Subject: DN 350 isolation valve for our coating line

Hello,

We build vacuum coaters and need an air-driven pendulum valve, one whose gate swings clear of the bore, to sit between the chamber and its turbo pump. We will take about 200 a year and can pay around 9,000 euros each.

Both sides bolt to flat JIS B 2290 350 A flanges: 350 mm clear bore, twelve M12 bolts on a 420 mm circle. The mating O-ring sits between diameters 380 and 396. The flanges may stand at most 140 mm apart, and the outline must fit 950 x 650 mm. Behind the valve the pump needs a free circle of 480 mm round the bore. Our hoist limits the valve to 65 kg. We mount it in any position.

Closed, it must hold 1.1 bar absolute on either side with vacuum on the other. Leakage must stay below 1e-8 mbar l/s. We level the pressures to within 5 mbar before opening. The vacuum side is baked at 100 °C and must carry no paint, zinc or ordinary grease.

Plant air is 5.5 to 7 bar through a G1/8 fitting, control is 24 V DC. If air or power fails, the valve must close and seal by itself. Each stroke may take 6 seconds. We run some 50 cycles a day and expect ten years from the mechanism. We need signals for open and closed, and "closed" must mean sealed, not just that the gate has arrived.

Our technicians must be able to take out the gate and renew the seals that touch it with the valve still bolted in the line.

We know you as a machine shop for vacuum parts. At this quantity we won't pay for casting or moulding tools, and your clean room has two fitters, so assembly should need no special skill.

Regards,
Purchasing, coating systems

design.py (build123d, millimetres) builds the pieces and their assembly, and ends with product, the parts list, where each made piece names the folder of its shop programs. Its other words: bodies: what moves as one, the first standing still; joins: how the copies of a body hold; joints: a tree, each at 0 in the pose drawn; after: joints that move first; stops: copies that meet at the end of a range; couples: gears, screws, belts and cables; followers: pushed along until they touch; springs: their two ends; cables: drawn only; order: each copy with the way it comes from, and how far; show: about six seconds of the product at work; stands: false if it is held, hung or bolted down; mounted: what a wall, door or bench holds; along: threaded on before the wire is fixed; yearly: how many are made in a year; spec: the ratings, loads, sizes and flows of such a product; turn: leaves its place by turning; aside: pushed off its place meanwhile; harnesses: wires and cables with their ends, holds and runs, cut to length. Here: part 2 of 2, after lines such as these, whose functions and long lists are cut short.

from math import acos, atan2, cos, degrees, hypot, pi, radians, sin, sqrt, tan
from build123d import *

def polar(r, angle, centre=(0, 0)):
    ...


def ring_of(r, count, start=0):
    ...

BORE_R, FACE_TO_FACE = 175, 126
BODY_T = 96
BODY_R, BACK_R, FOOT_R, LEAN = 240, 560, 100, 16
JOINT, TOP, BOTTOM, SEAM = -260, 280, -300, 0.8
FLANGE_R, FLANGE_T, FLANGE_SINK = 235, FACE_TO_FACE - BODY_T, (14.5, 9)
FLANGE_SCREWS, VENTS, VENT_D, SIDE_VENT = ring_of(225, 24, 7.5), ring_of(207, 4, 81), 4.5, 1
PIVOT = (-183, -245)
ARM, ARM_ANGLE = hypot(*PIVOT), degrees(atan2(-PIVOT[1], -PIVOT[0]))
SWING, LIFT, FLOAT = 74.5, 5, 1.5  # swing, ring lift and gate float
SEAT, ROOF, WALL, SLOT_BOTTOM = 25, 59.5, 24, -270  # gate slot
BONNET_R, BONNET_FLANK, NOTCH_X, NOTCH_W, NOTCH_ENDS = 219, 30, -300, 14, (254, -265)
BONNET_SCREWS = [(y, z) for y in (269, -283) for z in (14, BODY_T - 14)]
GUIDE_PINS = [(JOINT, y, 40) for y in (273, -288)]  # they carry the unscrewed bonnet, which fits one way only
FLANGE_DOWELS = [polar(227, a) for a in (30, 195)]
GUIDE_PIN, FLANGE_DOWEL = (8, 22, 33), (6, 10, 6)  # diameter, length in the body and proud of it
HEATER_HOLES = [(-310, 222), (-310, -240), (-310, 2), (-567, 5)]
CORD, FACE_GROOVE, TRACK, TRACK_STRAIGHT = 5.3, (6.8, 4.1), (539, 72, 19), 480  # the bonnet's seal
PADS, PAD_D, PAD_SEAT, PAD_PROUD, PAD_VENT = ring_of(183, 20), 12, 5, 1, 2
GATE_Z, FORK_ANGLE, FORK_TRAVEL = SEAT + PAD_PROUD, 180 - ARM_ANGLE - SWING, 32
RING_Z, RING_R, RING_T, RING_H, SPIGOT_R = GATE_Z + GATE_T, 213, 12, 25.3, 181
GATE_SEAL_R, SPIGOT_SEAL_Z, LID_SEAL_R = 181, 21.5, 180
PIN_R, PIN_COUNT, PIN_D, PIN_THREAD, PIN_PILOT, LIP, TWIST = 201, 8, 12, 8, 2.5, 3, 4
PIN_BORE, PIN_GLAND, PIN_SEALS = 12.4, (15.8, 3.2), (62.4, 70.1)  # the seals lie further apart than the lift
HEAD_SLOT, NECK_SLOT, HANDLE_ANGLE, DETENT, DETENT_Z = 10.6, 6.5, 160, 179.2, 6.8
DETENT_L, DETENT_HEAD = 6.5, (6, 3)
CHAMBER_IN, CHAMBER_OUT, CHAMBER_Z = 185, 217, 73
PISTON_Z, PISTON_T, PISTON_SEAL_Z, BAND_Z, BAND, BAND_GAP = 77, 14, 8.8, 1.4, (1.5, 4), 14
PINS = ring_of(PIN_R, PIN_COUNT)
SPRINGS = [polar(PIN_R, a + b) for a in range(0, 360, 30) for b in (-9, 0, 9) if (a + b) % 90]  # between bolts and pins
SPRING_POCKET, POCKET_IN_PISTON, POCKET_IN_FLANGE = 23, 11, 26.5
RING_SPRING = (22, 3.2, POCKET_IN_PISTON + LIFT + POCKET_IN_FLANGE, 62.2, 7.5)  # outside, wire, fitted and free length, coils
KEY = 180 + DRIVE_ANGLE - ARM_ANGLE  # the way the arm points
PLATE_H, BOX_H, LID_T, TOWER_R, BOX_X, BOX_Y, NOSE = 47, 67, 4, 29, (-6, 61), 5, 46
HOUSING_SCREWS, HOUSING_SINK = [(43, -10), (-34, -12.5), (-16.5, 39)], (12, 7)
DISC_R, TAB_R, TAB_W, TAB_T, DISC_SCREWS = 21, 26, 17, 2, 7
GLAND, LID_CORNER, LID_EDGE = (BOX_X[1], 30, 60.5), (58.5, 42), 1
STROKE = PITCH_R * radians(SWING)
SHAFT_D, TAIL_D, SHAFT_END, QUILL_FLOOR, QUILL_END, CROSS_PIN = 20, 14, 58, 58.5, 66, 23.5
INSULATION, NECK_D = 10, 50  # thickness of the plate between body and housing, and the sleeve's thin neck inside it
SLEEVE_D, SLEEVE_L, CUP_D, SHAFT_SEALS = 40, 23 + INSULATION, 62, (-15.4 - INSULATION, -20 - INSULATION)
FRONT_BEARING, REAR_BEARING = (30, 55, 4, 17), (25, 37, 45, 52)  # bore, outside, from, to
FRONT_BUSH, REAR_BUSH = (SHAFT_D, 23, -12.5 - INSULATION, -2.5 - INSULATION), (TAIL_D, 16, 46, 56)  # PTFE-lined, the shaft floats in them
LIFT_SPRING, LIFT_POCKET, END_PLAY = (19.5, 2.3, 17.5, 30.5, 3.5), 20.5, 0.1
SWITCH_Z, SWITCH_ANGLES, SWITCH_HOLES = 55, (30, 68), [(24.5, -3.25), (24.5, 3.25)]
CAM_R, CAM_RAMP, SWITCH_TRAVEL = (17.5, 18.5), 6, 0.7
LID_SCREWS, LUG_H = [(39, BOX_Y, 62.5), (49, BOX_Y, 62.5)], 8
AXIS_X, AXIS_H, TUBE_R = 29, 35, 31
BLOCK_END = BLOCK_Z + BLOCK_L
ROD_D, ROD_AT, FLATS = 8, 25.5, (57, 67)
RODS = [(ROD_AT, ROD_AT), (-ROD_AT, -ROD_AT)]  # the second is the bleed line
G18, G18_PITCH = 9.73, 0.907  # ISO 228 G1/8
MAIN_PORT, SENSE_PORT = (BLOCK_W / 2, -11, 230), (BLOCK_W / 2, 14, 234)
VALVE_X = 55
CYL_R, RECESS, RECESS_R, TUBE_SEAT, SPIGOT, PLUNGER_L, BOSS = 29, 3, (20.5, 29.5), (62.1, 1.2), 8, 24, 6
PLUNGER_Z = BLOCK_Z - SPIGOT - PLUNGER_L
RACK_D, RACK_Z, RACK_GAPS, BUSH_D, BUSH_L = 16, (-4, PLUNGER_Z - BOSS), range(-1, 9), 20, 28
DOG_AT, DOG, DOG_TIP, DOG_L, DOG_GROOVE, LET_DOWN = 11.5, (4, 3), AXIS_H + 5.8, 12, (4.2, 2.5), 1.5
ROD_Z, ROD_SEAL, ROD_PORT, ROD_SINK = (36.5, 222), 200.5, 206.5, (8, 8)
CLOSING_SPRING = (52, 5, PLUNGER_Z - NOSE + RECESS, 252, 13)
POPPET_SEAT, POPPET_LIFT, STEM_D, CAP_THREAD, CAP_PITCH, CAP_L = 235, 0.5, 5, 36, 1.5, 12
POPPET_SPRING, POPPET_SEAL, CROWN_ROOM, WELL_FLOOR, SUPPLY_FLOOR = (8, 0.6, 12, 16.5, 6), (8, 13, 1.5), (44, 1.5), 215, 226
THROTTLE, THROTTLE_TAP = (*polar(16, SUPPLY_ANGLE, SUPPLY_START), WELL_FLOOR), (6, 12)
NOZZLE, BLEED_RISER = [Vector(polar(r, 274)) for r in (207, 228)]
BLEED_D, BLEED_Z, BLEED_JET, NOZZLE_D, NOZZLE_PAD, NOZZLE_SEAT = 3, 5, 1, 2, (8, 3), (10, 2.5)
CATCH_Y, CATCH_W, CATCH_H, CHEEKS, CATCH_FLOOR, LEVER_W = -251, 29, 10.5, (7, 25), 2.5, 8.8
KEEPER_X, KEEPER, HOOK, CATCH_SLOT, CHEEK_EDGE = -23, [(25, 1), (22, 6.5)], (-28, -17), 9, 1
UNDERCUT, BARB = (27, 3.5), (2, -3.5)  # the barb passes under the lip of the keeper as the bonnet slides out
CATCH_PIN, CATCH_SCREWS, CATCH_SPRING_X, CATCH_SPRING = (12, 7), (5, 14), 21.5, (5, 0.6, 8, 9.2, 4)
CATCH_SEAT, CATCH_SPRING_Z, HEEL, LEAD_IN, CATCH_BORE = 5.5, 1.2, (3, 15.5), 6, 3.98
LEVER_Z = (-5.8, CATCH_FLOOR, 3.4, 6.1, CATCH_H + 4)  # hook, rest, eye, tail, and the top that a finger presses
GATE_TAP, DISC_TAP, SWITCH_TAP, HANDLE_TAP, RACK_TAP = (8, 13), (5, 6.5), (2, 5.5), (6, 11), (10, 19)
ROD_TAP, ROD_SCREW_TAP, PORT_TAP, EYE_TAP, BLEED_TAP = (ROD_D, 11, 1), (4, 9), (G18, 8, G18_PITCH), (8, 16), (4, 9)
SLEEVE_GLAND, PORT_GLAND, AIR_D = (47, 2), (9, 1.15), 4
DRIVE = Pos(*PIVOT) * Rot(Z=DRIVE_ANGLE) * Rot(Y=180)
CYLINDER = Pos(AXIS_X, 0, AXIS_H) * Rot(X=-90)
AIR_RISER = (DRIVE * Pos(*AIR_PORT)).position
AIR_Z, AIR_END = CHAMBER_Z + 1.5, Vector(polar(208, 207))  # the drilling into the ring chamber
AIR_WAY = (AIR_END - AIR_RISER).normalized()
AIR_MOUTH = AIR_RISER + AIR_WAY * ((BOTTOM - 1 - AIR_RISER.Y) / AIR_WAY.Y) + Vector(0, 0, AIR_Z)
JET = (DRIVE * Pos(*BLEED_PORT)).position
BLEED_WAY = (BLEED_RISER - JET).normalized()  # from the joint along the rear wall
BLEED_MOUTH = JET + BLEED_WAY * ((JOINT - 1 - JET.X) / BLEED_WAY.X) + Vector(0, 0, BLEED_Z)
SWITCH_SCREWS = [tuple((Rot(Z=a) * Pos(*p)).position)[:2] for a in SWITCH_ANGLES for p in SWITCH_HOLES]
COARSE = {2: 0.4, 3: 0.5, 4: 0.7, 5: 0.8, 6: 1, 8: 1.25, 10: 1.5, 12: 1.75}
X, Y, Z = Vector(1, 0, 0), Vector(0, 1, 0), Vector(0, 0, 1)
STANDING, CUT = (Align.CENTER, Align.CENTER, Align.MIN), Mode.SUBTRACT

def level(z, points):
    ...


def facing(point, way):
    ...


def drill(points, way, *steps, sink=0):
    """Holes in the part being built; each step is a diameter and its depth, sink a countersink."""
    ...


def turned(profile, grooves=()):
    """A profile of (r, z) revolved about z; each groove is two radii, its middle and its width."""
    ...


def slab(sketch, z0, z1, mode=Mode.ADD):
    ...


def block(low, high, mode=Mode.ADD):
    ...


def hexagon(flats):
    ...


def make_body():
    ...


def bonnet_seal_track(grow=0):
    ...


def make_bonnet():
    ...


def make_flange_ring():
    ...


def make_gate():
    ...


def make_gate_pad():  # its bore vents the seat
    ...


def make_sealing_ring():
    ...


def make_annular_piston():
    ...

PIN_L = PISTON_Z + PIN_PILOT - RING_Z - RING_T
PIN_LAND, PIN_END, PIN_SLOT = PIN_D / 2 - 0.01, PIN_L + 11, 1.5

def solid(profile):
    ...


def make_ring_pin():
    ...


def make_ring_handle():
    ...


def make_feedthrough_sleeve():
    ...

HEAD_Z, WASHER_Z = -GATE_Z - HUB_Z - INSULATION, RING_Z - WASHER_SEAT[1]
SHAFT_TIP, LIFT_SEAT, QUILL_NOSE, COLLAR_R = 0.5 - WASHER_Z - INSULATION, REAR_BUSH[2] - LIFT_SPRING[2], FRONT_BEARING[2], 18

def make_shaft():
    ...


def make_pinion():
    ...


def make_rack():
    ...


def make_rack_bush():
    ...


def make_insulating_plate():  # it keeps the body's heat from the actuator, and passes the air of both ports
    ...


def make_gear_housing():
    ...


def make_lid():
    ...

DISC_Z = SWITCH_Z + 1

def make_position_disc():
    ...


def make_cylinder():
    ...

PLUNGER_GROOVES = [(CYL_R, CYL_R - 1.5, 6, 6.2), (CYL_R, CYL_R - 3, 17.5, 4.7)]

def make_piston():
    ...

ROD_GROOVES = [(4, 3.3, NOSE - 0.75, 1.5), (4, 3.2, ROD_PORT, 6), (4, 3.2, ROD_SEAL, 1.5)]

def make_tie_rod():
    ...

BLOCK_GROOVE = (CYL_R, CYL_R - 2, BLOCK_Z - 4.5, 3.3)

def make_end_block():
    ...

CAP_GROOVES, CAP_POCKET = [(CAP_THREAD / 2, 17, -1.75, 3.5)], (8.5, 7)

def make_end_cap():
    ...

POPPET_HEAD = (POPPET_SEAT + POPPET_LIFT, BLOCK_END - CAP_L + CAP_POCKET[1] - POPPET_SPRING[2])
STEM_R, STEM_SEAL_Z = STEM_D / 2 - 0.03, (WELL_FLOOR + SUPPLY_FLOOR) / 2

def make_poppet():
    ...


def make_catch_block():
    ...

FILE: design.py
def lever_outline():
    with BuildSketch() as sketch:
        with Locations((HOOK[0] + LEVER_W / 2, 0)):
            Circle(LEVER_W / 2)
            Rectangle(CHEEKS[1] - HOOK[0] - LEVER_W / 2, LEVER_W, align=(Align.MIN, Align.CENTER))
    return sketch.sketch


def make_catch_lever():
    hook, rest, eye, tail, top = LEVER_Z
    with BuildPart() as lever:
        slab(lever_outline(), hook, top)
        with BuildSketch(Plane.XZ):
            Polygon((HOOK[1] + BARB[0], hook), (CHEEKS[1], hook), (CHEEKS[1], tail), (HEEL[1], tail), (HEEL[1], eye), (HEEL[0], eye),
                    (HEEL[0], rest), (HOOK[1], rest), (HOOK[1], BARB[1]), (HOOK[1] + BARB[0], BARB[1]), align=None)
            for z, up in ((hook, 1), (top, -1)):
                Polygon(*[(HOOK[0] - 1, z), (HOOK[0] + LEAD_IN, z), (HOOK[0] - 1, z + up * (LEAD_IN + 1))][::up], align=None)
        extrude(amount=LEVER_W, both=True, mode=CUT)
        drill([(CATCH_SPRING_X, 0, tail)], Z, (CATCH_SEAT, CATCH_SPRING_Z + CATCH_SPRING[2] - tail))
        drill([(CATCH_PIN[0], -LEVER_W / 2, CATCH_PIN[1])], Y, (4.1, LEVER_W))
    return lever.part


def make_tube(inside, outside, length):
    return turned([(inside / 2, 0), (outside / 2, 0), (outside / 2, length), (inside / 2, length)])


def make_spring(outside, wire, length, *_):
    return make_tube(outside - 2 * wire, outside, length)


# Bought parts
def make_o_ring(bore, cord):
    with BuildPart() as ring:
        Torus((bore + cord) / 2, cord / 2)
    return ring.part


def make_bonnet_seal():
    track = (Pos(X=-FACE_GROOVE[1] / 2) * bonnet_seal_track()).wire()
    with BuildPart() as seal:
        with BuildSketch(Plane(track @ 0, z_dir=track % 0)):
            Circle(CORD / 2)
        sweep(path=track)
    return seal.part


def make_guide_band(inside, outside, width, gap=2):  # it grows into its gap when hot
    with BuildPart() as band:
        add(make_tube(inside, outside, width))
        block((0, -gap / 2, 0), (outside, gap / 2, width), CUT)
    return band.part


def make_dowel(d, *lengths):
    return Cylinder(d / 2, sum(lengths), align=STANDING)


def make_bush(bore, seat, start, end):
    return make_tube(bore, seat + 0.05, end - start)


def make_screw(m, length, head="cap"):
    r = {2: 1.9, 4: 3.5, 6: 5, 8: 6.5, 10: 8}.get(m)
    crown = {"cap": [(m / 2, 0), (r, 0), (r, m)], "sunk": [(m / 2, -0.62 * m), (1.12 * m, 0)], "set": [(m / 2, 0)],
             "button": [(m / 2, 0), (0.95 * m, 0), (0.85 * m, 0.25 * m), (0.4 * m, 0.55 * m)]}[head]
    with BuildPart() as screw:
        add(turned(solid([(m / 2, -length), *crown])))
        slab(hexagon((0.8 if head == "cap" else 0.6) * m), crown[-1][1] - 0.45 * m, crown[-1][1], CUT)
    return screw.part


def make_dog_screw():
    with BuildPart() as screw:
        add(make_screw(6, DOG_L - DOG[1], "set"))
        add(turned(solid([(DOG[0] / 2, -DOG_L), (DOG[0] / 2, DOG[1] - DOG_L)])))
    return screw.part


def make_gate_screw():
    with BuildPart() as screw:
        add(turned(solid([(4, -16), (4, 0)])))
        slab(hexagon(13), 0, 5.3)
    return screw.part


def make_nipple(hex_length):
    with BuildPart() as nipple:
        add(turned(solid([(G18 / 2, -6), (G18 / 2, hex_length + 6)])))
        slab(hexagon(13), 0, hex_length)
        drill([(0, 0, -6)], Z, (5, hex_length + 12))
    return nipple.part


def make_quick_exhaust_valve():
    with BuildPart() as valve:
        add(turned(solid([(11, -23), (12.5, -21.5), (12.5, -12), (11.3, -12), (11.3, 4.5), (12, 5.5), (12, 7), (11, 8)])))
        slab(Rot(Z=30) * hexagon(13), 8, 14)
        extrude(Plane.YZ * hexagon(14), -19)
        for mouth, way in (((0, 0, -23), Z), ((0, 0, 14), -Z), ((-19, 0, 0), X)):
            drill([mouth], way, (G18, 8))
    return valve.part


def make_silencer():
    with BuildPart() as silencer:
        add(turned(solid([(G18 / 2, -6), (G18 / 2, 0), (6.4, 0), (6.4, 11), (5.8, 11), (5.6, 26), (4.6, 27)])))
        slab(hexagon(13), 3, 8)
    return silencer.part


def make_solenoid_valve():
    with BuildPart() as valve:
        block((-9, -9, -13), (8, 9, 13))
        block((8, -9, -13), (19, 9, 7))
        with Locations(facing((19, 0, -4), X)):
            Cylinder(4, 29, align=STANDING)
        extrude(Plane((48, 0, -4), z_dir=X) * hexagon(12), 3.5)
        with Locations(facing((14, -9, -3), -Y)):
            Cylinder(3, 1, align=STANDING)  # manual override
        block((13.6, -10, -6), (14.4, -9.2, 0), CUT)
        drill([(0, 0, -13)], Z, (G18, 8))
        drill([(0, 0, 13)], -Z, (G18, 8))
    return valve.part


def make_solenoid_coil():
    with BuildPart() as coil:
        block((19, -11, -12), (48, 11, 4))
        block((19, -9, 0), (48, 9, 18))
        fillet(coil.edges().filter_by(Axis.X), 0.9)
        extrude(Plane((48, 0, 10.5), z_dir=X) * hexagon(14), 5)
        drill([(19, 0, -4)], X, (8, 29))
    return coil.part


def make_inlet_elbow():
    with BuildPart() as elbow:
        block((-12, -7, -16), (10, 7, -1))
        chamfer(elbow.edges(), 1)
        add(turned(solid([(6, -1), (6, 0), (G18 / 2, 0), (G18 / 2, 6)])))
        drill([(10, 0, -9)], -X, (G18, 7), (5, 12))  # G1/8 air inlet, open to the side away from the cylinder
        drill([(0, 0, 6)], -Z, (4, 15))
    return elbow.part


def make_pressure_switch():  # in series with the closed switch, it shuts when the ring is vented
    with BuildPart() as switch:
        block((5, -7, -60), (17, 7, 0))
        chamfer(switch.edges().filter_by(Axis.Z), 1.5)
        with Locations(Rot(Y=90)):
            add(turned(solid([(G18 / 2, -6), (G18 / 2, 2), (8, 2), (8, 19)])))
        with Locations((13, 0, -72)):
            Cylinder(3.5, 12, align=STANDING)
    return switch.part


def make_microswitch():
    with BuildPart() as switch:
        block((19.5, -6.4, 0), (26.3, 6.4, 5.8))
        for y in (-5, 0, 5):
            block((26, y - 0.4, 2.4), (28.5, y + 0.4, 3.4))
        drill(SWITCH_HOLES, Z, (2.4, 5.8))  # set in this play to trip a degree before the end
        drill([(19.5, 0, 3.2)], X, (2.1, 3.5))
    return switch.part


def make_switch_button():
    with BuildPart() as button:
        Cylinder(1, 4, align=STANDING)
        fillet(button.edges().sort_by(Axis.Z)[0], 0.9)
    return button.part


def make_ball_plunger():
    r, top = DETENT_HEAD[0] / 2, DETENT_L + DETENT_HEAD[1]
    with BuildPart() as plunger:
        add(turned(solid([(2, 0), (2, DETENT_L), (r, DETENT_L), (r, top)])))
        block((-r, -0.3, top - 1), (r, 0.3, top), CUT)
        with Locations((0, 0, 0.45)):
            Sphere(1.25)
    return plunger.part


def make_throttle():  # its jets and its check valve lie in the bore
    with BuildPart() as throttle:
        add(make_screw(THROTTLE_TAP[0], 8))
        drill([(0, 0, -8)], Z, (1.5, 14))
    return throttle.part


def make_cable_gland():
    with BuildPart() as gland:
        add(turned(solid([(4, -4), (4, 0), (5, 0), (5, 15)])))
        block((-6, -6, 0), (6, 6, 3))
        block((-5.5, -5.5, 6), (5.5, 5.5, 13))
        drill([(0, 0, -4)], Z, (3.4, 19))
    return gland.part


def make_plug(width):
    with BuildPart() as plug:
        block((-width / 2, -4, 0), (width / 2, 4, 22))
        block((1 - width / 2, -3, 12), (width / 2 - 1, 3, 22), CUT)
        block((-width / 2 - 3, -2, 9), (width / 2 + 3, 2, 12))
        for x in (-width / 2 - 3.5, width / 2 + 2):
            block((x, -2, 3), (x + 1.5, 2, 20))  # panel latches
    return plug.part


def make_tie_saddle():
    with BuildPart() as saddle:
        Box(14.5, 13, 7, align=STANDING)
        drill([(0, 17), (0, -17)], Z, (24, 7))
        block((-4.2, -7, 2), (4.2, 7, 7), CUT)
        block((-8, -2.5, 2), (8, 2.5, 4.5), CUT)
        drill([(0, 0)], Z, (4.3, 2))
    return saddle.part


VALVE = Pos(Z=BODY_R) * Rot(X=90) * Rot(Z=-LEAN)
GEAR = VALVE * DRIVE * Pos(Z=INSULATION)
CYL = GEAR * CYLINDER
CATCH = VALVE * Pos(JOINT, CATCH_Y, BODY_T)
EXHAUST = CYL * Pos(VALVE_X, *MAIN_PORT[1:])
SOLENOID = EXHAUST * Pos(Z=-47)
SWITCHES = [GEAR * Pos(Z=SWITCH_Z) * Rot(Z=a) for a in SWITCH_ANGLES]
SOLENOID_PLUG = GEAR * Pos(204, 183, 50) * Rot(Z=99) * Rot(X=90)
POSITION_PLUG = GEAR * Pos(87, 102, 62) * Rot(Z=77) * Rot(X=90)
LEAD_COIL = (98, 131)  # clear of the fitting in the air inlet
SPRING_Z = PISTON_Z + PISTON_T - POCKET_IN_PISTON
O_RINGS = {  # bore, cord and rubber as sold; those that slide are greased with PFPE
    "Gate O-ring": (355, 5.3, "FKM"), "Spigot O-ring": (355.19, 3.53, "FKM"), "Flange O-ring": (355.19, 3.53, "FKM"),
    "Outer piston O-ring": (425, 3.5, "FKM"), "Inner piston O-ring": (370, 3.5, "FKM"), "Pin O-ring": (11.5, 2.5, "FKM"),
    "Shaft O-ring": (19.5, 2.5, "FKM"), "Sleeve O-ring": (40.94, 2.62, "FKM"), "Port O-ring": (6, 1.5, "FKM"),
    "Piston O-ring": (51.5, 3.5, "NBR"), "Block O-ring": (54, 2.5, "NBR"), "Cap O-ring": (34, 2.5, "NBR"),
    "Rod O-ring": (6.2, 1, "NBR"), "Stem O-ring": (3.2, 1, "NBR")}
STRETCH = {"Gate O-ring": 1.7, "Spigot O-ring": 1, "Outer piston O-ring": 2.5, "Inner piston O-ring": -0.6}  # of the bore, in the groove

if __name__ == "__main__":
    def copies(frame, points, part):
        return [frame * Pos(*p) * part for p in points]

    seal = {name: make_o_ring(bore + STRETCH.get(name, 0), cord) for name, (bore, cord, _) in O_RINGS.items()}
    assembly = Compound(children=[
        VALVE * make_body(),  # Body-1
        VALVE * make_bonnet(),  # Bonnet-1
        VALVE * make_bonnet_seal(),  # Bonnet O-ring-1
        *copies(VALVE, [(NOTCH_X, *p) for p in BONNET_SCREWS], Rot(Y=-90) * make_screw(10, 55)),  # Bonnet screw
        *copies(VALVE, GUIDE_PINS, Rot(Y=-90) * Pos(Z=-GUIDE_PIN[1]) * make_dowel(*GUIDE_PIN)),  # Guide pin
        *copies(VALVE, level(BODY_T - FLANGE_DOWEL[1], FLANGE_DOWELS), make_dowel(*FLANGE_DOWEL)),  # Flange dowel
        VALVE * Pos(Z=BODY_T) * make_flange_ring(),  # Flange ring-1
        VALVE * Pos(Z=BODY_T - 1.35) * seal["Flange O-ring"],  # Flange O-ring-1
        *copies(VALVE, level(FACE_TO_FACE - FLANGE_SINK[1], FLANGE_SCREWS), make_screw(8, 45)),  # Flange screw
        VALVE * facing(AIR_MOUTH + AIR_WAY * 2, -AIR_WAY) * make_screw(6, 6, "set"),  # Air plug-1
        VALVE * facing(BLEED_MOUTH + BLEED_WAY * 1.5, -BLEED_WAY) * make_screw(4, 6, "set"),  # Bleed plug-1
        VALVE * Pos(Z=PISTON_Z) * make_annular_piston(),  # Annular piston-1
        VALVE * Pos(Z=PISTON_Z + BAND_Z) * make_guide_band(2 * CHAMBER_IN + 0.1, 2 * (CHAMBER_IN + BAND[0]), BAND[1], BAND_GAP),  # Ring guide band-1
        VALVE * Pos(NOZZLE + Z * (PISTON_Z + PISTON_T - NOZZLE_SEAT[1])) * make_tube(0, *NOZZLE_PAD),  # Nozzle pad-1
        VALVE * Pos(Z=PISTON_Z + PISTON_SEAL_Z) * seal["Outer piston O-ring"],  # Outer piston O-ring-1
        VALVE * Pos(Z=PISTON_Z + PISTON_SEAL_Z) * seal["Inner piston O-ring"],  # Inner piston O-ring-1
        *copies(VALVE, level(SPRING_Z, SPRINGS), make_spring(*RING_SPRING)),  # Ring spring
        *copies(VALVE, level(RING_Z + RING_T, PINS), make_ring_pin()),  # Ring pin
        *copies(VALVE, [(*p, z) for z in PIN_SEALS for p in PINS], seal["Pin O-ring"]),  # Pin O-ring
        VALVE * Pos(Z=RING_Z) * make_sealing_ring(),  # Sealing ring-1
        VALVE * Pos(Z=RING_Z + 1.7) * seal["Gate O-ring"],  # Gate O-ring-1
        VALVE * Pos(Z=RING_Z + SPIGOT_SEAL_Z) * seal["Spigot O-ring"],  # Spigot O-ring-1
        VALVE * Rot(Z=HANDLE_ANGLE) * facing((RING_R, 0, RING_Z + RING_T / 2), -X) * make_ring_handle(),  # Ring handle-1
        VALVE * Rot(Z=DETENT) * facing((PIN_R + HEAD_SLOT / 2, 0, RING_Z + DETENT_Z), X) * make_ball_plunger(),  # Ball plunger-1
        VALVE * Pos(Z=GATE_Z) * Rot(Z=ARM_ANGLE) * make_gate(),  # Gate-1
        *copies(VALVE * Pos(Z=GATE_Z) * Rot(Z=ARM_ANGLE), PADS, make_gate_pad()),  # Gate pad
        VALVE * Pos(*PIVOT, WASHER_Z) * make_tube(8.4, 23, 4),  # Gate washer-1
        VALVE * Pos(*PIVOT, WASHER_Z + 4) * make_tube(8.7, 13.5, 2),  # Lock washer-1
        VALVE * Pos(*PIVOT, WASHER_Z + 6) * make_gate_screw(),  # Gate screw-1
        GEAR * make_insulating_plate(),  # Insulating plate-1
        GEAR * make_feedthrough_sleeve(),  # Feedthrough sleeve-1
        GEAR * Pos(Z=-1 - INSULATION) * seal["Sleeve O-ring"],  # Sleeve O-ring-1
        *[GEAR * Pos(Z=z) * seal["Shaft O-ring"] for z in SHAFT_SEALS],  # Shaft O-ring
        GEAR * Rot(Z=KEY) * make_shaft(),  # Shaft-1
        GEAR * Pos(Z=LIFT_SEAT) * make_spring(*LIFT_SPRING),  # Lift spring-1
        GEAR * make_pinion(),  # Pinion-1
        GEAR * Rot(Z=KEY) * facing((-COLLAR_R, 0, CROSS_PIN), X) * make_dowel(6, 2 * COLLAR_R),  # Cross pin-1
        GEAR * Pos(Z=FRONT_BUSH[2]) * make_bush(*FRONT_BUSH),  # Front bush-1
        GEAR * Pos(Z=REAR_BUSH[2]) * make_bush(*REAR_BUSH),  # Rear bush-1
        GEAR * Pos(Z=FRONT_BEARING[2]) * make_tube(30, 38, 13),  # Front bearing inner-1
        GEAR * Pos(Z=FRONT_BEARING[2]) * make_tube(38.2, 55, 13),  # Front bearing outer-1
        GEAR * Pos(Z=REAR_BEARING[2]) * make_tube(25, 28.8, 7),  # Rear bearing inner-1
        GEAR * Pos(Z=REAR_BEARING[2]) * make_tube(29, 37, 7),  # Rear bearing outer-1
        GEAR * make_gear_housing(),  # Gear housing-1
        *copies(VALVE * Pos(Z=PORT_GLAND[1] / 2), [AIR_RISER, JET, BLEED_RISER + Z * (BODY_T - PORT_GLAND[1]), AIR_RISER - Z * INSULATION, JET - Z * INSULATION], seal["Port O-ring"]),  # Port O-ring
        *copies(GEAR, level(PLATE_H - HOUSING_SINK[1], HOUSING_SCREWS), make_screw(6, 60)),  # Housing screw
        GEAR * Pos(Z=BOX_H) * make_lid(),  # Lid-1
        *copies(GEAR, LID_SCREWS, Rot(X=90) * make_screw(3, 8, "button")),  # Lid screw
        GEAR * Pos(Z=DISC_Z) * Rot(Z=KEY) * make_position_disc(),  # Position disc-1
        *copies(GEAR, level(BOX_H + LID_T, ring_of(DISC_SCREWS, 2, KEY)), make_screw(5, 10, "sunk")),  # Disc screw
        *[at * make_microswitch() for at in SWITCHES],  # Microswitch
        *[at * facing((r, 0, 3.2), X) * make_switch_button() for at, r in zip(SWITCHES, (CAM_R[1], CAM_R[1] - SWITCH_TRAVEL))],  # Switch button
        *copies(GEAR, level(SWITCH_Z + 5.8, SWITCH_SCREWS), make_screw(2, 10)),  # Switch screw
        GEAR * Pos(*GLAND) * Rot(Y=90) * make_cable_gland(),  # Cable gland-1
        CYL * Pos(Z=NOSE) * make_rack_bush(),  # Rack bush-1
        CYL * make_rack(),  # Rack-1
        GEAR * Pos(AXIS_X, DOG_AT, DOG_TIP + DOG_L) * make_dog_screw(),  # Dog screw-1
        CYL * Pos(Z=NOSE - RECESS) * make_spring(*CLOSING_SPRING),  # Closing spring-1
        CYL * Pos(Z=PLUNGER_Z) * make_piston(),  # Piston-1
        CYL * Pos(Z=PLUNGER_Z + 3) * make_guide_band(2 * CYL_R - 3, 2 * CYL_R - 0.1, 6),  # Guide band-1
        CYL * Pos(Z=PLUNGER_Z + PLUNGER_GROOVES[1][2]) * seal["Piston O-ring"],  # Piston O-ring-1
        CYL * make_cylinder(),  # Cylinder-1
        *copies(CYL, RODS, make_tie_rod()),  # Tie rod
        *copies(CYL, level(ROD_SEAL, RODS), seal["Rod O-ring"]),  # Rod O-ring
        CYL * make_end_block(),  # End block-1
        CYL * Pos(Z=BLOCK_GROOVE[2]) * seal["Block O-ring"],  # Block O-ring-1
        *copies(CYL, level(BLOCK_END - ROD_SINK[1], RODS), make_tube(4.1, 7.2, 1)),  # Rod washer
        *copies(CYL, level(BLOCK_END - ROD_SINK[1] + 1, RODS), make_screw(4, 35)),  # Rod screw
        CYL * make_poppet(),  # Poppet-1
        CYL * Pos(Z=POPPET_SEAT - POPPET_SEAL[2]) * make_tube(*POPPET_SEAL),  # Poppet seal-1
        CYL * Pos(Z=STEM_SEAL_Z) * seal["Stem O-ring"],  # Stem O-ring-1
        CYL * facing(THROTTLE, -Z) * make_throttle(),  # Throttle-1
        CYL * Pos(Z=POPPET_HEAD[1]) * make_spring(*POPPET_SPRING),  # Poppet spring-1
        CYL * Pos(Z=BLOCK_END) * make_end_cap(),  # End cap-1
        CYL * Pos(Z=BLOCK_END + CAP_GROOVES[0][2]) * seal["Cap O-ring"],  # Cap O-ring-1
        CYL * facing(MAIN_PORT, X) * make_nipple(4),  # Short nipple-1
        EXHAUST * make_quick_exhaust_valve(),  # Quick exhaust valve-1
        EXHAUST * Pos(Z=14) * make_silencer(),  # Silencer-1
        SOLENOID * Pos(Z=13) * make_nipple(11),  # Long nipple-1
        SOLENOID * make_solenoid_valve(),  # Solenoid valve-1
        SOLENOID * make_solenoid_coil(),  # Solenoid coil-1
        SOLENOID * Pos(Z=-13) * make_inlet_elbow(),  # Inlet elbow-1
        CYL * Pos(*SENSE_PORT) * make_pressure_switch(),  # Pressure switch-1
        CYL * facing(SENSE_PORT, X) * make_tube(10, 15, 2),  # Port washer-1
        SOLENOID_PLUG * make_plug(11),  # Solenoid plug-1
        POSITION_PLUG * make_plug(12),  # Position plug-1
        CATCH * make_catch_block(),  # Catch block-1
        CATCH * make_catch_lever(),  # Catch lever-1
        CATCH * facing((CATCH_PIN[0], -14, CATCH_PIN[1]), Y) * Cylinder(2, 28, align=STANDING),  # Catch pin-1
        CATCH * Pos(CATCH_SPRING_X, 0, CATCH_SPRING_Z) * make_spring(*CATCH_SPRING),  # Catch spring-1
        *copies(CATCH, [(x, 0, CATCH_FLOOR) for x in CATCH_SCREWS], make_screw(3, 8, "sunk")),  # Catch screw
        *[VALVE * Pos(*p, BODY_T) * Rot(Z=a) * make_tie_saddle() for p, a in zip(HEATER_HOLES, (60, -30))],  # Tie saddle
        *copies(VALVE, level(BODY_T + 2, HEATER_HOLES[:2]), make_screw(4, 8, "button")),  # Saddle screw
    ])


def point(frame, *p):
    return list((frame * Pos(*p)).position)


def way(frame, v):
    return list((frame * Pos(v)).position - frame.position)


def each(name, count):
    return [f"{name}-{i + 1}" for i in range(count)]


def one(*names):
    return [f"{name}-1" for name in names]


def thread(male, d, start, end, pitch=None):
    start, end = [(0, 0, p) if isinstance(p, (int, float)) else p for p in (start, end)]
    return {"male": male, "d": d, "pitch": pitch or COARSE.get(d, G18_PITCH), "from": start, "to": end}


def put(names, frame, side, travel=60, **more):
    names = names if isinstance(names, list) else [names if names[0] == "@" else f"{names}-1"]
    return {"put": names, "from": way(frame, side), "travel": travel, **more}


def group(name, first, *steps):
    return {"group": name, "steps": [{"put": one(first)}, *steps]}


def joint(name, kind, on, moves, frame, at, axis, span, **more):
    return {"name": name, "type": kind, "on": on, "moves": moves, "at": point(frame, *at), "axis": way(frame, axis), "range": span, **more}


def spring(copy, frame, at, sizes, first, second):
    return {"copy": copy, "from": [first, point(frame, *at)], "to": [second, point(frame, *at[:2], at[2] + sizes[2])]}


def wire_end(copy, by, frame, at, out, **more):
    return {"on": copy, "by": by, "at": point(frame, *at), "out": way(frame, out), **more}


def free_plug(copy, by, frame):
    return {"drawn": copy, "by": by, "at": point(frame, 0, 0, 0), "out": way(frame, -Z)}


def coil(centre, r, start, end, z0, z1):
    return [point(GEAR, *polar(r, a, centre), z0 + (z1 - z0) * (a - start) / (end - start)) for a in (*range(start, end, 15 if end > start else -15), end)]


def cable_tie(centre, r, angle, z0, z1, half):
    at = GEAR * Pos(*centre) * Rot(Z=angle) * Pos(r, 0, (z0 + z1) / 2)
    round_it = [(X * half, Z), (Z * (z1 - z0) / 2, -X), (-X * half, -Z), (Z * (z0 - z1) / 2, X), (X * half, Z)]
    return {"d": 2, "finish": "black plastic", "through": [["frame", point(at, *p), way(at, v)] for p, v in round_it]}


ALU, SS303, STEEL = "aluminium 6061-T6", "stainless steel 303", "alloy steel 42CrMo4"
MADE = {
    **dict.fromkeys(["Body", "Bonnet", "Flange ring", "Gate", "Sealing ring", "Annular piston", "Cylinder", "Piston", "End cap"], (ALU, "aluminium")),
    **dict.fromkeys(["Gear housing", "Lid", "End block"], (ALU, "black anodise")),
    **dict.fromkeys(["Ring pin", "Feedthrough sleeve", "Catch block", "Catch lever"], (SS303, "stainless steel")),
    **dict.fromkeys(["Shaft", "Ring handle"], ("stainless steel 17-4PH", "stainless steel")),
    **dict.fromkeys(["Ring spring", "Lift spring", "Closing spring"], ("spring steel", "steel")),
    **dict.fromkeys(["Poppet spring", "Catch spring", "Tie rod"], ("stainless steel 304", "stainless steel")),
    "Pinion": (STEEL, "steel"), "Rack": (STEEL, "steel"), "Rack bush": ("bronze CuSn12", "bronze"),
    "Poppet": ("brass C360", "brass"), "Position disc": ("acetal (POM)", "black plastic"), "Gate pad": ("PEEK", "beige plastic"), "Insulating plate": ("PEEK", "beige plastic")}
STANDARD = {
    "Bonnet screw": "ISO4762 M10x55", "Housing screw": "ISO4762 M6x60", "Rod screw": "ISO4762 M4x35", "Switch screw": "ISO4762 M2x10",
    "Gate screw": "ISO4017 M8x16 vented", "Lid screw": "ISO7380 M3x8", "Saddle screw": "ISO7380 M4x8", "Disc screw": "ISO10642 M5x10",
    "Catch screw": "ISO10642 M3x8", "Air plug": "ISO4026 M6x6", "Catch pin": "ISO2338 4x28", "Bleed plug": "ISO4026 M4x6",
    "Flange dowel": "ISO2338 6x16", "Guide pin": "hardened dowel pin ISO 8734 C1 8 x 55",
    "Gate washer": "thick washer DIN 6340 8.4 x 23 x 4", "Ball plunger": "headed spring ball plunger M4 x 6.5",
    "Lock washer": "wedge-lock washer pair 8.7 x 13.5 x 2"}
UNITS = {  # what is bought, its material and its finish
    "Flange screw": ("ISO4762 M8x45", "steel", "blackened steel"),
    **dict.fromkeys(["Front bearing inner", "Front bearing outer"], ("BEARING 6006", "bearing steel 100Cr6", "steel")),
    **dict.fromkeys(["Rear bearing inner", "Rear bearing outer"], ("BEARING 6805", "bearing steel 100Cr6", "steel")),
    "Cross pin": ("hardened dowel pin ISO 8734 6 x 36", "bearing steel 100Cr6", "steel"),
    "Dog screw": ("dog point set screw ISO 4028 M6 x 12", "steel", "blackened steel"),
    "Front bush": ("PTFE-lined wrapped bush ISO 3547 20 x 23 x 10", "phosphor bronze", "bronze"),
    "Rear bush": ("PTFE-lined wrapped bush ISO 3547 14 x 16 x 10", "phosphor bronze", "bronze"),
    "Throttle": ("one-way throttle insert M6, jets 0.4 in and 0.55 out", "brass", "brass"),
    "Bonnet O-ring": ("O-ring 365 x 5.3 FKM", "rubber FKM", "black rubber"),
    "Guide band": ("split piston guide band 58 x 55 x 6", "PTFE", "brown plastic"),
    "Ring guide band": ("split guide band 370 x 373 x 4", "PTFE", "brown plastic"),
    "Nozzle pad": ("rubber disc 8 x 3 FKM", "rubber FKM", "black rubber"),
    "Poppet seal": ("sealing washer 8 x 13 x 1.5 NBR", "rubber NBR", "black rubber"),
    "Microswitch": ("microswitch 50 V 1.2 A", "PBT-GF30", "black plastic"),
    "Switch button": ("microswitch 50 V 1.2 A", "PBT-GF30", "red plastic"),
    "Cable gland": ("cable gland with clamp M8 x 1", "PA6", "black plastic"),
    "Short nipple": ("double nipple G1/8 x 16", "brass", "nickel"),
    "Long nipple": ("double nipple G1/8 x 23", "brass", "nickel"),
    "Quick exhaust valve": ("quick exhaust valve G1/8", "brass", "nickel"),
    "Silencer": ("sintered silencer G1/8", "stainless steel", "stainless steel"),
    "Solenoid valve": ("3/2 solenoid valve G1/8 24 V 2.5 W", "aluminium", "aluminium"),
    "Solenoid coil": ("3/2 solenoid valve G1/8 24 V 2.5 W", "PA6-GF30", "black plastic"),
    "Inlet elbow": ("elbow fitting G1/8", "brass", "nickel"),
    "Pressure switch": ("banjo pressure switch G1/8 0.6 bar 48 V 1 A", "PA6-GF30", "black plastic"),
    "Rod washer": ("sealing washer 4.1 x 7.2 x 1", "copper", "copper"),
    "Port washer": ("sealing washer G1/8", "brass", "brass"),
    "Solenoid plug": ("crimp plug, 2 poles", "PA6", "#8a3528 plastic"),
    "Position plug": ("crimp plug, 6 poles", "PA6", "#8a3528 plastic"),
    "Tie saddle": ("cable tie saddle, screw fixed", "PA6", "black plastic")}

THREADS = {
    "Annular piston": [thread(False, PIN_THREAD, (*p, PIN_PILOT), (*p, PISTON_T)) for p in PINS],
    "Ring pin": [thread(True, PIN_THREAD, PIN_L + 2, PIN_END)],
    "Sealing ring": [thread(False, HANDLE_TAP[0], *[(*polar(r, HANDLE_ANGLE), RING_T / 2) for r in (RING_R, RING_R - 11)])],
    "Ring handle": [thread(True, HANDLE_TAP[0], 2, 9.5)],
    "Rack": [thread(True, 10, RACK_Z[1] + 3, RACK_Z[1] + 16)],
    "Piston": [thread(False, 10, -BOSS, 19 - BOSS)],
    "Tie rod": [thread(True, ROD_D, ROD_Z[0], NOSE - ROD_GROOVES[0][3], 1)],
    "Gear housing": [thread(False, ROD_D, point(CYLINDER, *p, NOSE), point(CYLINDER, *p, NOSE - ROD_TAP[1]), 1) for p in RODS],
    "End block": [thread(False, CAP_THREAD, BLOCK_END - 3.5, BLOCK_END - CAP_L - 4, 1.5)],
    "End cap": [thread(True, CAP_THREAD, -CAP_L, -3.5, 1.5)],
    "Dog screw": [thread(True, 6, 0, DOG[1] - DOG_L)],
    "Ball plunger": [thread(True, 4, 0, DETENT_L)],
    "Throttle": [thread(True, THROTTLE_TAP[0], 0, -8)],
    "Cable gland": [thread(True, 8, 0, -4, 1)],
    "Short nipple": [thread(True, G18, 0, -6), thread(True, G18, 4, 10)],
    "Long nipple": [thread(True, G18, 0, -6), thread(True, G18, 11, 17)],
    "Quick exhaust valve": [thread(False, G18, -23, -15), thread(False, G18, 14, 6), thread(False, G18, (-19, 0, 0), (-11, 0, 0))],
    "Silencer": [thread(True, G18, 0, -6)],
    "Solenoid valve": [thread(False, G18, -13, -5), thread(False, G18, 13, 5)],
    "Inlet elbow": [thread(True, G18, 0, 6), thread(False, G18, (10, 0, -9), (3, 0, -9))],
    "Pressure switch": [thread(True, G18, (0, 0, 0), (-6, 0, 0))]}
PIECES = {
    **{n: {"folder": n.lower().replace(" ", "_"), "material": m, "finish": f} for n, (m, f) in MADE.items()},
    **{n: {"bought": b, "material": "stainless steel", "finish": "stainless steel"} for n, b in STANDARD.items()},
    **{n: {"bought": b, "material": m, "finish": f} for n, (b, m, f) in UNITS.items()},
    **{n: {"bought": f"O-ring {d} x {c} {m}" if n in STRETCH else f"ORING {d}x{c}", "material": f"rubber {m}", "finish": "black rubber"}
       for n, (d, c, m) in O_RINGS.items()}}
PIECES["Guide band"]["flexible"] = PIECES["Ring guide band"]["flexible"] = True
for name, threads in THREADS.items():
    PIECES[name]["threads"] = threads
FREED, AIR_MPA = {"ring": LIFT, "float": FLOAT}, 0.5
RING_DRIVE = one("Annular piston", "Outer piston O-ring", "Inner piston O-ring", "Ring guide band", "Nozzle pad") + each("Ring pin", PIN_COUNT)
RING = RING_DRIVE + one("Sealing ring", "Gate O-ring", "Spigot O-ring", "Ring handle", "Ball plunger")
GATE_PADS = each("Gate pad", len(PADS))

product = {
    "name": "Pneumatic pendulum valve DN 350",
    "yearly": 200,
    "stands": False, "mounted": one("Flange ring"),  # bolted to a chamber; the pump hangs on the other flange
    "pieces": PIECES,
    "bodies": {
        "frame": ["Body-1"],
        "ring": RING,
        "pinion": one("Pinion", "Rear bush", "Front bearing inner", "Rear bearing inner", "Position disc", "Lift spring") + each("Disc screw", 2),
        "gate": one("Gate", "Shaft", "Cross pin", "Gate washer", "Lock washer", "Gate screw") + GATE_PADS,
        "piston": one("Piston", "Rack", "Guide band", "Piston O-ring"),
        "poppet": one("Poppet", "Stem O-ring"),
        "closed button": ["Switch button-1"], "open button": ["Switch button-2"], "catch": ["Catch lever-1"]},
    "joins": [*[[*one(a, b), "press"] for a, b in (
                  ("Rack bush", "Gear housing"), ("Catch pin", "Catch block"), ("Front bearing inner", "Pinion"), ("Rear bearing inner", "Pinion"),
                  ("Cross pin", "Shaft"), ("Front bush", "Feedthrough sleeve"), ("Rear bush", "Pinion"))],
              *[[c, "Body-1", "press"] for c in each("Guide pin", 2) + each("Flange dowel", 2)], *[[c, "Gate-1", "press"] for c in GATE_PADS],
              *[[*one(a, b), "glue"] for a, b in (("Poppet seal", "End block"), ("Nozzle pad", "Annular piston"), ("Dog screw", "Gear housing"))]],
    "joints": [
        # With the gate taken out the ring sinks 4 more, which frees its spigot's O-ring so that a hand twists it off
        joint("ring", "slide", "frame", "ring", VALVE, (0, 0, PISTON_Z), Z, [0, LIFT]),
        joint("swing", "hinge", "frame", "pinion", GEAR, (0, 0, AXIS_H), -Z, [0, SWING], after=FREED),
        joint("float", "slide", "pinion", "gate", GEAR, (0, 0, CROSS_PIN), -Z, [0, FLOAT], after={"ring": LIFT}),
        joint("stroke", "slide", "frame", "piston", CYL, (0, 0, PLUNGER_Z), -Z, [0, STROKE]),
        joint("poppet", "slide", "frame", "poppet", CYL, (0, 0, STEM_SEAL_Z), -Z, [0, POPPET_LIFT]),
        joint("closed switch", "slide", "frame", "closed button", SWITCHES[0], (20, 0, 3.2), X, [-SWITCH_TRAVEL, 0]),
        joint("open switch", "slide", "frame", "open button", SWITCHES[1], (20, 0, 3.2), X, [0, SWITCH_TRAVEL]),
        joint("catch", "hinge", "frame", "catch", CATCH, (CATCH_PIN[0], 0, CATCH_PIN[1]), Y, [0, 16])],
    "stops": [{"joint": j, "at": at, "between": one(a, b)} for j, at, a, b in (
        ("ring", 0, "Sealing ring", "Gate"), ("ring", LIFT, "Annular piston", "Flange ring"),
        ("float", 0, "Gate pad", "Body"), ("float", FLOAT, "Cross pin", "Pinion"),
        ("stroke", 0, "Piston", "End block"), ("stroke", STROKE, "Rack", "Gear housing"),
        ("poppet", POPPET_LIFT, "Poppet", "Poppet seal"),
        ("catch", 0, "Catch lever", "Catch block"), ("catch", 16, "Catch lever", "Catch block"))],
    "couples": [{"follows": "stroke", "drive": "swing", "ratio": STROKE / SWING, "between": ["Rack-1", "Pinion-1"]}],
    "followers": [
        {"joint": "poppet", "between": ["Poppet-1", "Piston-1"], "toward": 1},
        {"joint": "closed switch", "between": ["Switch button-1", "Position disc-1"], "toward": -1},
        {"joint": "open switch", "between": ["Switch button-2", "Position disc-1"], "toward": -1}],
    "springs": [
        *[spring(c, VALVE, p, RING_SPRING, "ring", "frame") for c, p in zip(each("Ring spring", len(SPRINGS)), level(SPRING_Z, SPRINGS))],
        spring("Lift spring-1", GEAR, (0, 0, LIFT_SEAT), LIFT_SPRING, "gate", "pinion"),
        spring("Closing spring-1", CYL, (0, 0, NOSE - RECESS), CLOSING_SPRING, "frame", "piston"),
        spring("Poppet spring-1", CYL, (0, 0, POPPET_HEAD[1]), POPPET_SPRING, "poppet", "frame"),
        spring("Catch spring-1", CATCH, (CATCH_SPRING_X, 0, CATCH_SPRING_Z), CATCH_SPRING, "frame", "catch")],
    "order": [
        {"put": ["Body-1"]},
        put("Air plug", VALVE, -AIR_WAY), put("Bleed plug", VALVE, -BLEED_WAY), put(each("Guide pin", 2), VALVE, -X),
        put(each("Flange dowel", 2) + each("Pin O-ring", 2 * PIN_COUNT), VALVE, Z),
        group("ring piston", "Annular piston", put(one("Outer piston O-ring", "Inner piston O-ring", "Nozzle pad"), VALVE, Z),
              put(each("Ring pin", PIN_COUNT) + one("Ring guide band"), VALVE, -Z)),
        put("@ring piston", VALVE, Z, 80),
        put(each("Ring spring", len(SPRINGS)) + ["Flange O-ring-1", "Port O-ring-3"], VALVE, Z),
        put("Flange ring", VALVE, Z),
        put(each("Flange screw", len(FLANGE_SCREWS)), VALVE, Z),
        put(one("Sleeve O-ring") + each("Port O-ring", 2), GEAR, Z),
        put("Insulating plate", GEAR, Z), put(["Port O-ring-4", "Port O-ring-5"], GEAR, Z),
        group("spindle", "Feedthrough sleeve", put("Front bush", GEAR, Z), put(each("Shaft O-ring", 2), GEAR, -Z),
              put("Shaft", GEAR, -Z, 100), put("Lift spring", GEAR, Z),
              group("pinion", "Pinion", put("Rear bush", GEAR, -Z), put(one("Front bearing inner", "Front bearing outer"), GEAR, -Z),
                    put(one("Rear bearing inner", "Rear bearing outer"), GEAR, Z)),
              put("@pinion", GEAR, Z), put("Cross pin", GEAR, Vector(polar(1, KEY)))),
        put("@spindle", GEAR, Z, 80),
        group("gearbox", "Gear housing", put("Rack bush", CYL, Z), put("Closing spring", CYL, Z, 150),
              group("piston", "Piston", put("Guide band", CYL, -Z), put("Piston O-ring", CYL, Z), put("Rack", CYL, -Z)),
              put("@piston", CYL, Z, 180), put("Dog screw", GEAR, Z),  # a press holds the piston down until this screw is in
              put("Cylinder", CYL, Z, 170), put(each("Tie rod", 2), CYL, Z, 180), put(each("Rod O-ring", 2), CYL, Z),
              group("end", "End block", put(one("Block O-ring", "Throttle"), CYL, -Z),
                    put("Poppet seal", CYL, Z), group("poppet", "Poppet", put("Stem O-ring", CYL, -Z)),
                    put("@poppet", CYL, Z, 90), put("Poppet spring", CYL, Z), group("cap", "End cap", put("Cap O-ring", CYL, -Z)),
                    put("@cap", CYL, Z),
                    group("air set", "Quick exhaust valve", put("Silencer", CYL, Z), put("Short nipple", CYL, -X), put("Long nipple", CYL, -Z),
                          put(one("Solenoid valve", "Solenoid coil"), CYL, -Z), put("Inlet elbow", CYL, -Z)),
                    put("@air set", CYL, X), put("Port washer", CYL, X), put("Pressure switch", CYL, X, 100)),
              put("@end", CYL, Z), put(each("Rod washer", 2), CYL, Z), put(each("Rod screw", 2), CYL, Z)),
        put("@gearbox", GEAR, Z, 80),
        put(each("Housing screw", 3), GEAR, Z, 90),
        *[put([f"Microswitch-{i}", f"Switch button-{i}"], GEAR, Z) for i in (1, 2)],
        put(each("Switch screw", 4), GEAR, Z),
        put("Cable gland", GEAR, X),
        put(one("Solenoid plug", "Position plug"), GEAR, Z),
        put("Lid", GEAR, Z), put(each("Lid screw", 2), GEAR, -Y),
        put("Position disc", GEAR, Z), put(each("Disc screw", 2), GEAR, Z),  # it goes in turned clear of both switches
        # From here the valve's own air lifts the pins; turned down so that the nozzle stays open, it leaves the shaft at home
        group("sealing ring", "Sealing ring", put("Gate O-ring", VALVE, -Z), put("Spigot O-ring", VALVE, Z),
              put("Ring handle", VALVE, Vector(polar(1, HANDLE_ANGLE)))),
        {"put": ["@sealing ring"], "turn": {"at": point(VALVE, 0, 0), "axis": way(VALVE, Z), "angle": TWIST},
         "path": [way(VALVE, Z * (SEAT + 0.2 - RING_Z)), way(VALVE, -X * 500)], "aside": dict.fromkeys(RING_DRIVE, way(VALVE, Z * 3))},
        put("Ball plunger", VALVE, Vector(polar(1, DETENT)), 80),
        group("gate", "Gate", put(GATE_PADS, VALVE, -Z)),
        {"put": ["@gate"], "path": [way(VALVE, Vector(polar(FORK_TRAVEL, ARM_ANGLE + FORK_ANGLE))), way(VALVE, -X * 480)],
         "aside": dict.fromkeys(RING, way(VALVE, Z * 3))},
        group("gate fixing", "Gate screw", put("Lock washer", VALVE, -Z), put("Gate washer", VALVE, -Z)),
        {"put": ["@gate fixing"], "path": [way(VALVE, Z * 13), way(VALVE, -X * 120)]},
        put("Catch block", CATCH, Z), put(each("Catch screw", 2) + one("Catch spring"), CATCH, Z),
        group("bonnet", "Bonnet", put("Bonnet O-ring", VALVE, X), put(each("Tie saddle", 2), VALVE, Z), put(each("Saddle screw", 2), VALVE, Z)),
        put("@bonnet", VALVE, -X, 300),
        put(each("Bonnet screw", 4), VALVE, -X, 120),
        put("Catch lever", CATCH, Z), put("Catch pin", CATCH, -Y)],
    "harnesses": [
        {"name": "Solenoid", "after": "Solenoid plug-1",
         "ends": {"coil": wire_end("Solenoid coil-1", "lead", SOLENOID, (53, 0, 10.5), X),
                  "plug": free_plug("Solenoid plug-1", "Mini-Fit 2", SOLENOID_PLUG)},
         "runs": [{"via": ["coil", 0, *coil((181, 206), 14, -90, 540, 40, 51), point(GEAR, 178, 187, 53), "plug"],
                   "cover": "white sleeve", "dressed": True}],
         "wires": [["+24V", "plug.1", "coil.1", "AWG24 white", 0.1], ["0V", "plug.2", "coil.2", "AWG24 white", 0.1]]},
        {"name": "Position", "after": "Position plug-1",
         "ends": {**{n: wire_end(c, "solder", at, (28, -2.5, 3.4), Z, pins={"1": point(at, 28, -5, 3.4), "2": point(at, 28, 0, 3.4)})
                     for n, c, at in zip(("closed", "open"), each("Microswitch", 2), SWITCHES)},
                  "air": wire_end("Pressure switch-1", "lead", CYL * Pos(*SENSE_PORT), (13, 0, -72), -Z),
                  "plug": free_plug("Position plug-1", "Mini-Fit 2x3", POSITION_PLUG)},
         "holds": {"fork": {"at": point(GEAR, 46, *GLAND[1:]), "along": way(GEAR, X)},
                   "gland": {"by": "Cable gland-1", "at": point(GEAR * Pos(*GLAND), 6, 0, 0), "along": way(GEAR, X)},
                   "join": {"at": point(GEAR, 76, 128, 63), "along": way(GEAR, Vector(-0.2, -1, 0))}},
         "runs": [["closed", 32, "fork"], ["open", 39, "fork"], ["fork", 22, "gland"],
                  {"via": ["gland", 0, *coil((77, 38), 8, -90, 0, GLAND[2], 59), *coil((125, 62), 40, 180, 135, 57, 55),
                           *coil(LEAD_COIL, 21, -45, 495, 54, 62), "join"], "cover": "braid", "dressed": True},
                  {"via": ["air", 0, *coil((99, 132), 19, 180, 855, 21, 37), "join"], "cover": "grey sleeve", "dressed": True},
                  {"via": ["join", 0, point(GEAR, 75, 113, 62), "plug"], "cover": "braid", "dressed": True}],
         "wires": [[net, a, b, f"AWG26 {colour}", 0.1] for net, a, b, colour in (
             ("OPEN_1", "plug.1", "open.1", "green"), ("OPEN_2", "plug.2", "open.2", "green"), ("CLOSED_1", "plug.5", "closed.1", "red"),
             ("HOME", "closed.2", "air.1", "blue"), ("CLOSED_2", "plug.6", "air.2", "red"))]}],
    "cables": [cable_tie((181, 206), 14, 170, 39, 55, 3), cable_tie(LEAD_COIL, 20, 0, 22, 65, 5), cable_tie(LEAD_COIL, 21, 205, 19, 66, 5)],
    "spec": {
        "grams": 57000, "volts": 24, "watts": 2.5, "mbar": 1e-8,
        "bake_c": 120, "range_c": [10, 120],  # of body and bonnet; the actuator bears 80
        "vacuum": one("Body", "Bonnet", "Flange ring"),
        "wetted": one("Body", "Bonnet", "Flange ring", "Gate", "Sealing ring", "Shaft", "Feedthrough sleeve", "Ring handle", "Gate screw",
                      "Gate washer", "Lock washer", *[f"{n} O-ring" for n in ("Gate", "Spigot", "Flange", "Bonnet", "Sleeve")])
        + each("Ring pin", PIN_COUNT) + each("Pin O-ring", PIN_COUNT) + GATE_PADS + ["Ball plunger-1", "Shaft O-ring-2"],
        "mates": [["Flange ring-1", "JIS 350 flange PCD 420", point(VALVE, 0, 0, FACE_TO_FACE), way(VALVE, Z)],
                  ["Body-1", "JIS 350 flange PCD 420", point(VALVE, 0, 0, 0), way(VALVE, -Z)], ["Inlet elbow-1", "G1/8"]],
        "loads": [*[{"on": "Gate-1", "newtons": 12500, "way": way(VALVE, side)} for side in (-Z, Z)], {"in": "Cylinder-1", "bar": 7}],
        "work": [{"drive": "stroke", "by": "fluid", "out": "swing", "travel": SWING, "newtons": 10000, "rated": AIR_MPA * pi * CYL_R ** 2},
                 {"drive": "ring", "by": "fluid", "out": "ring", "travel": LIFT, "rated": AIR_MPA * pi * (CHAMBER_OUT ** 2 - CHAMBER_IN ** 2)}],
        "flows": [{"of": "nitrogen", "bar": 1.2, "in": point(VALVE, 0, 0, FACE_TO_FACE - 8), "out": point(VALVE, 0, 0, 8),
                   "open": {**FREED, "swing": SWING}, "shut": {"swing": 0}, "bore": 2 * BORE_R},
                  {"of": "air", "bar": 7, "in": point(CYL, *THROTTLE[:2], MAIN_PORT[2]), "out": point(VALVE, AIR_END.X, AIR_END.Y, CHAMBER_Z + 1),
                   "open": {"poppet": 0}, "shut": {**FREED, "swing": SWING, "poppet": POPPET_LIFT}},
                  {"of": "air", "bar": 7, "in": point(CYL, *RODS[1], FLATS[1]), "out": point(VALVE, *PINS[6], BODY_T - 1),
                   "open": {"ring": 0}, "shut": FREED}]},
    "show": [{"move": FREED, "seconds": 0.6}, {"move": {"swing": SWING}, "seconds": 2.4},
             {"move": {"swing": 0}, "seconds": 2.4}, {"move": {"ring": 0, "float": 0}, "seconds": 0.6}],
}
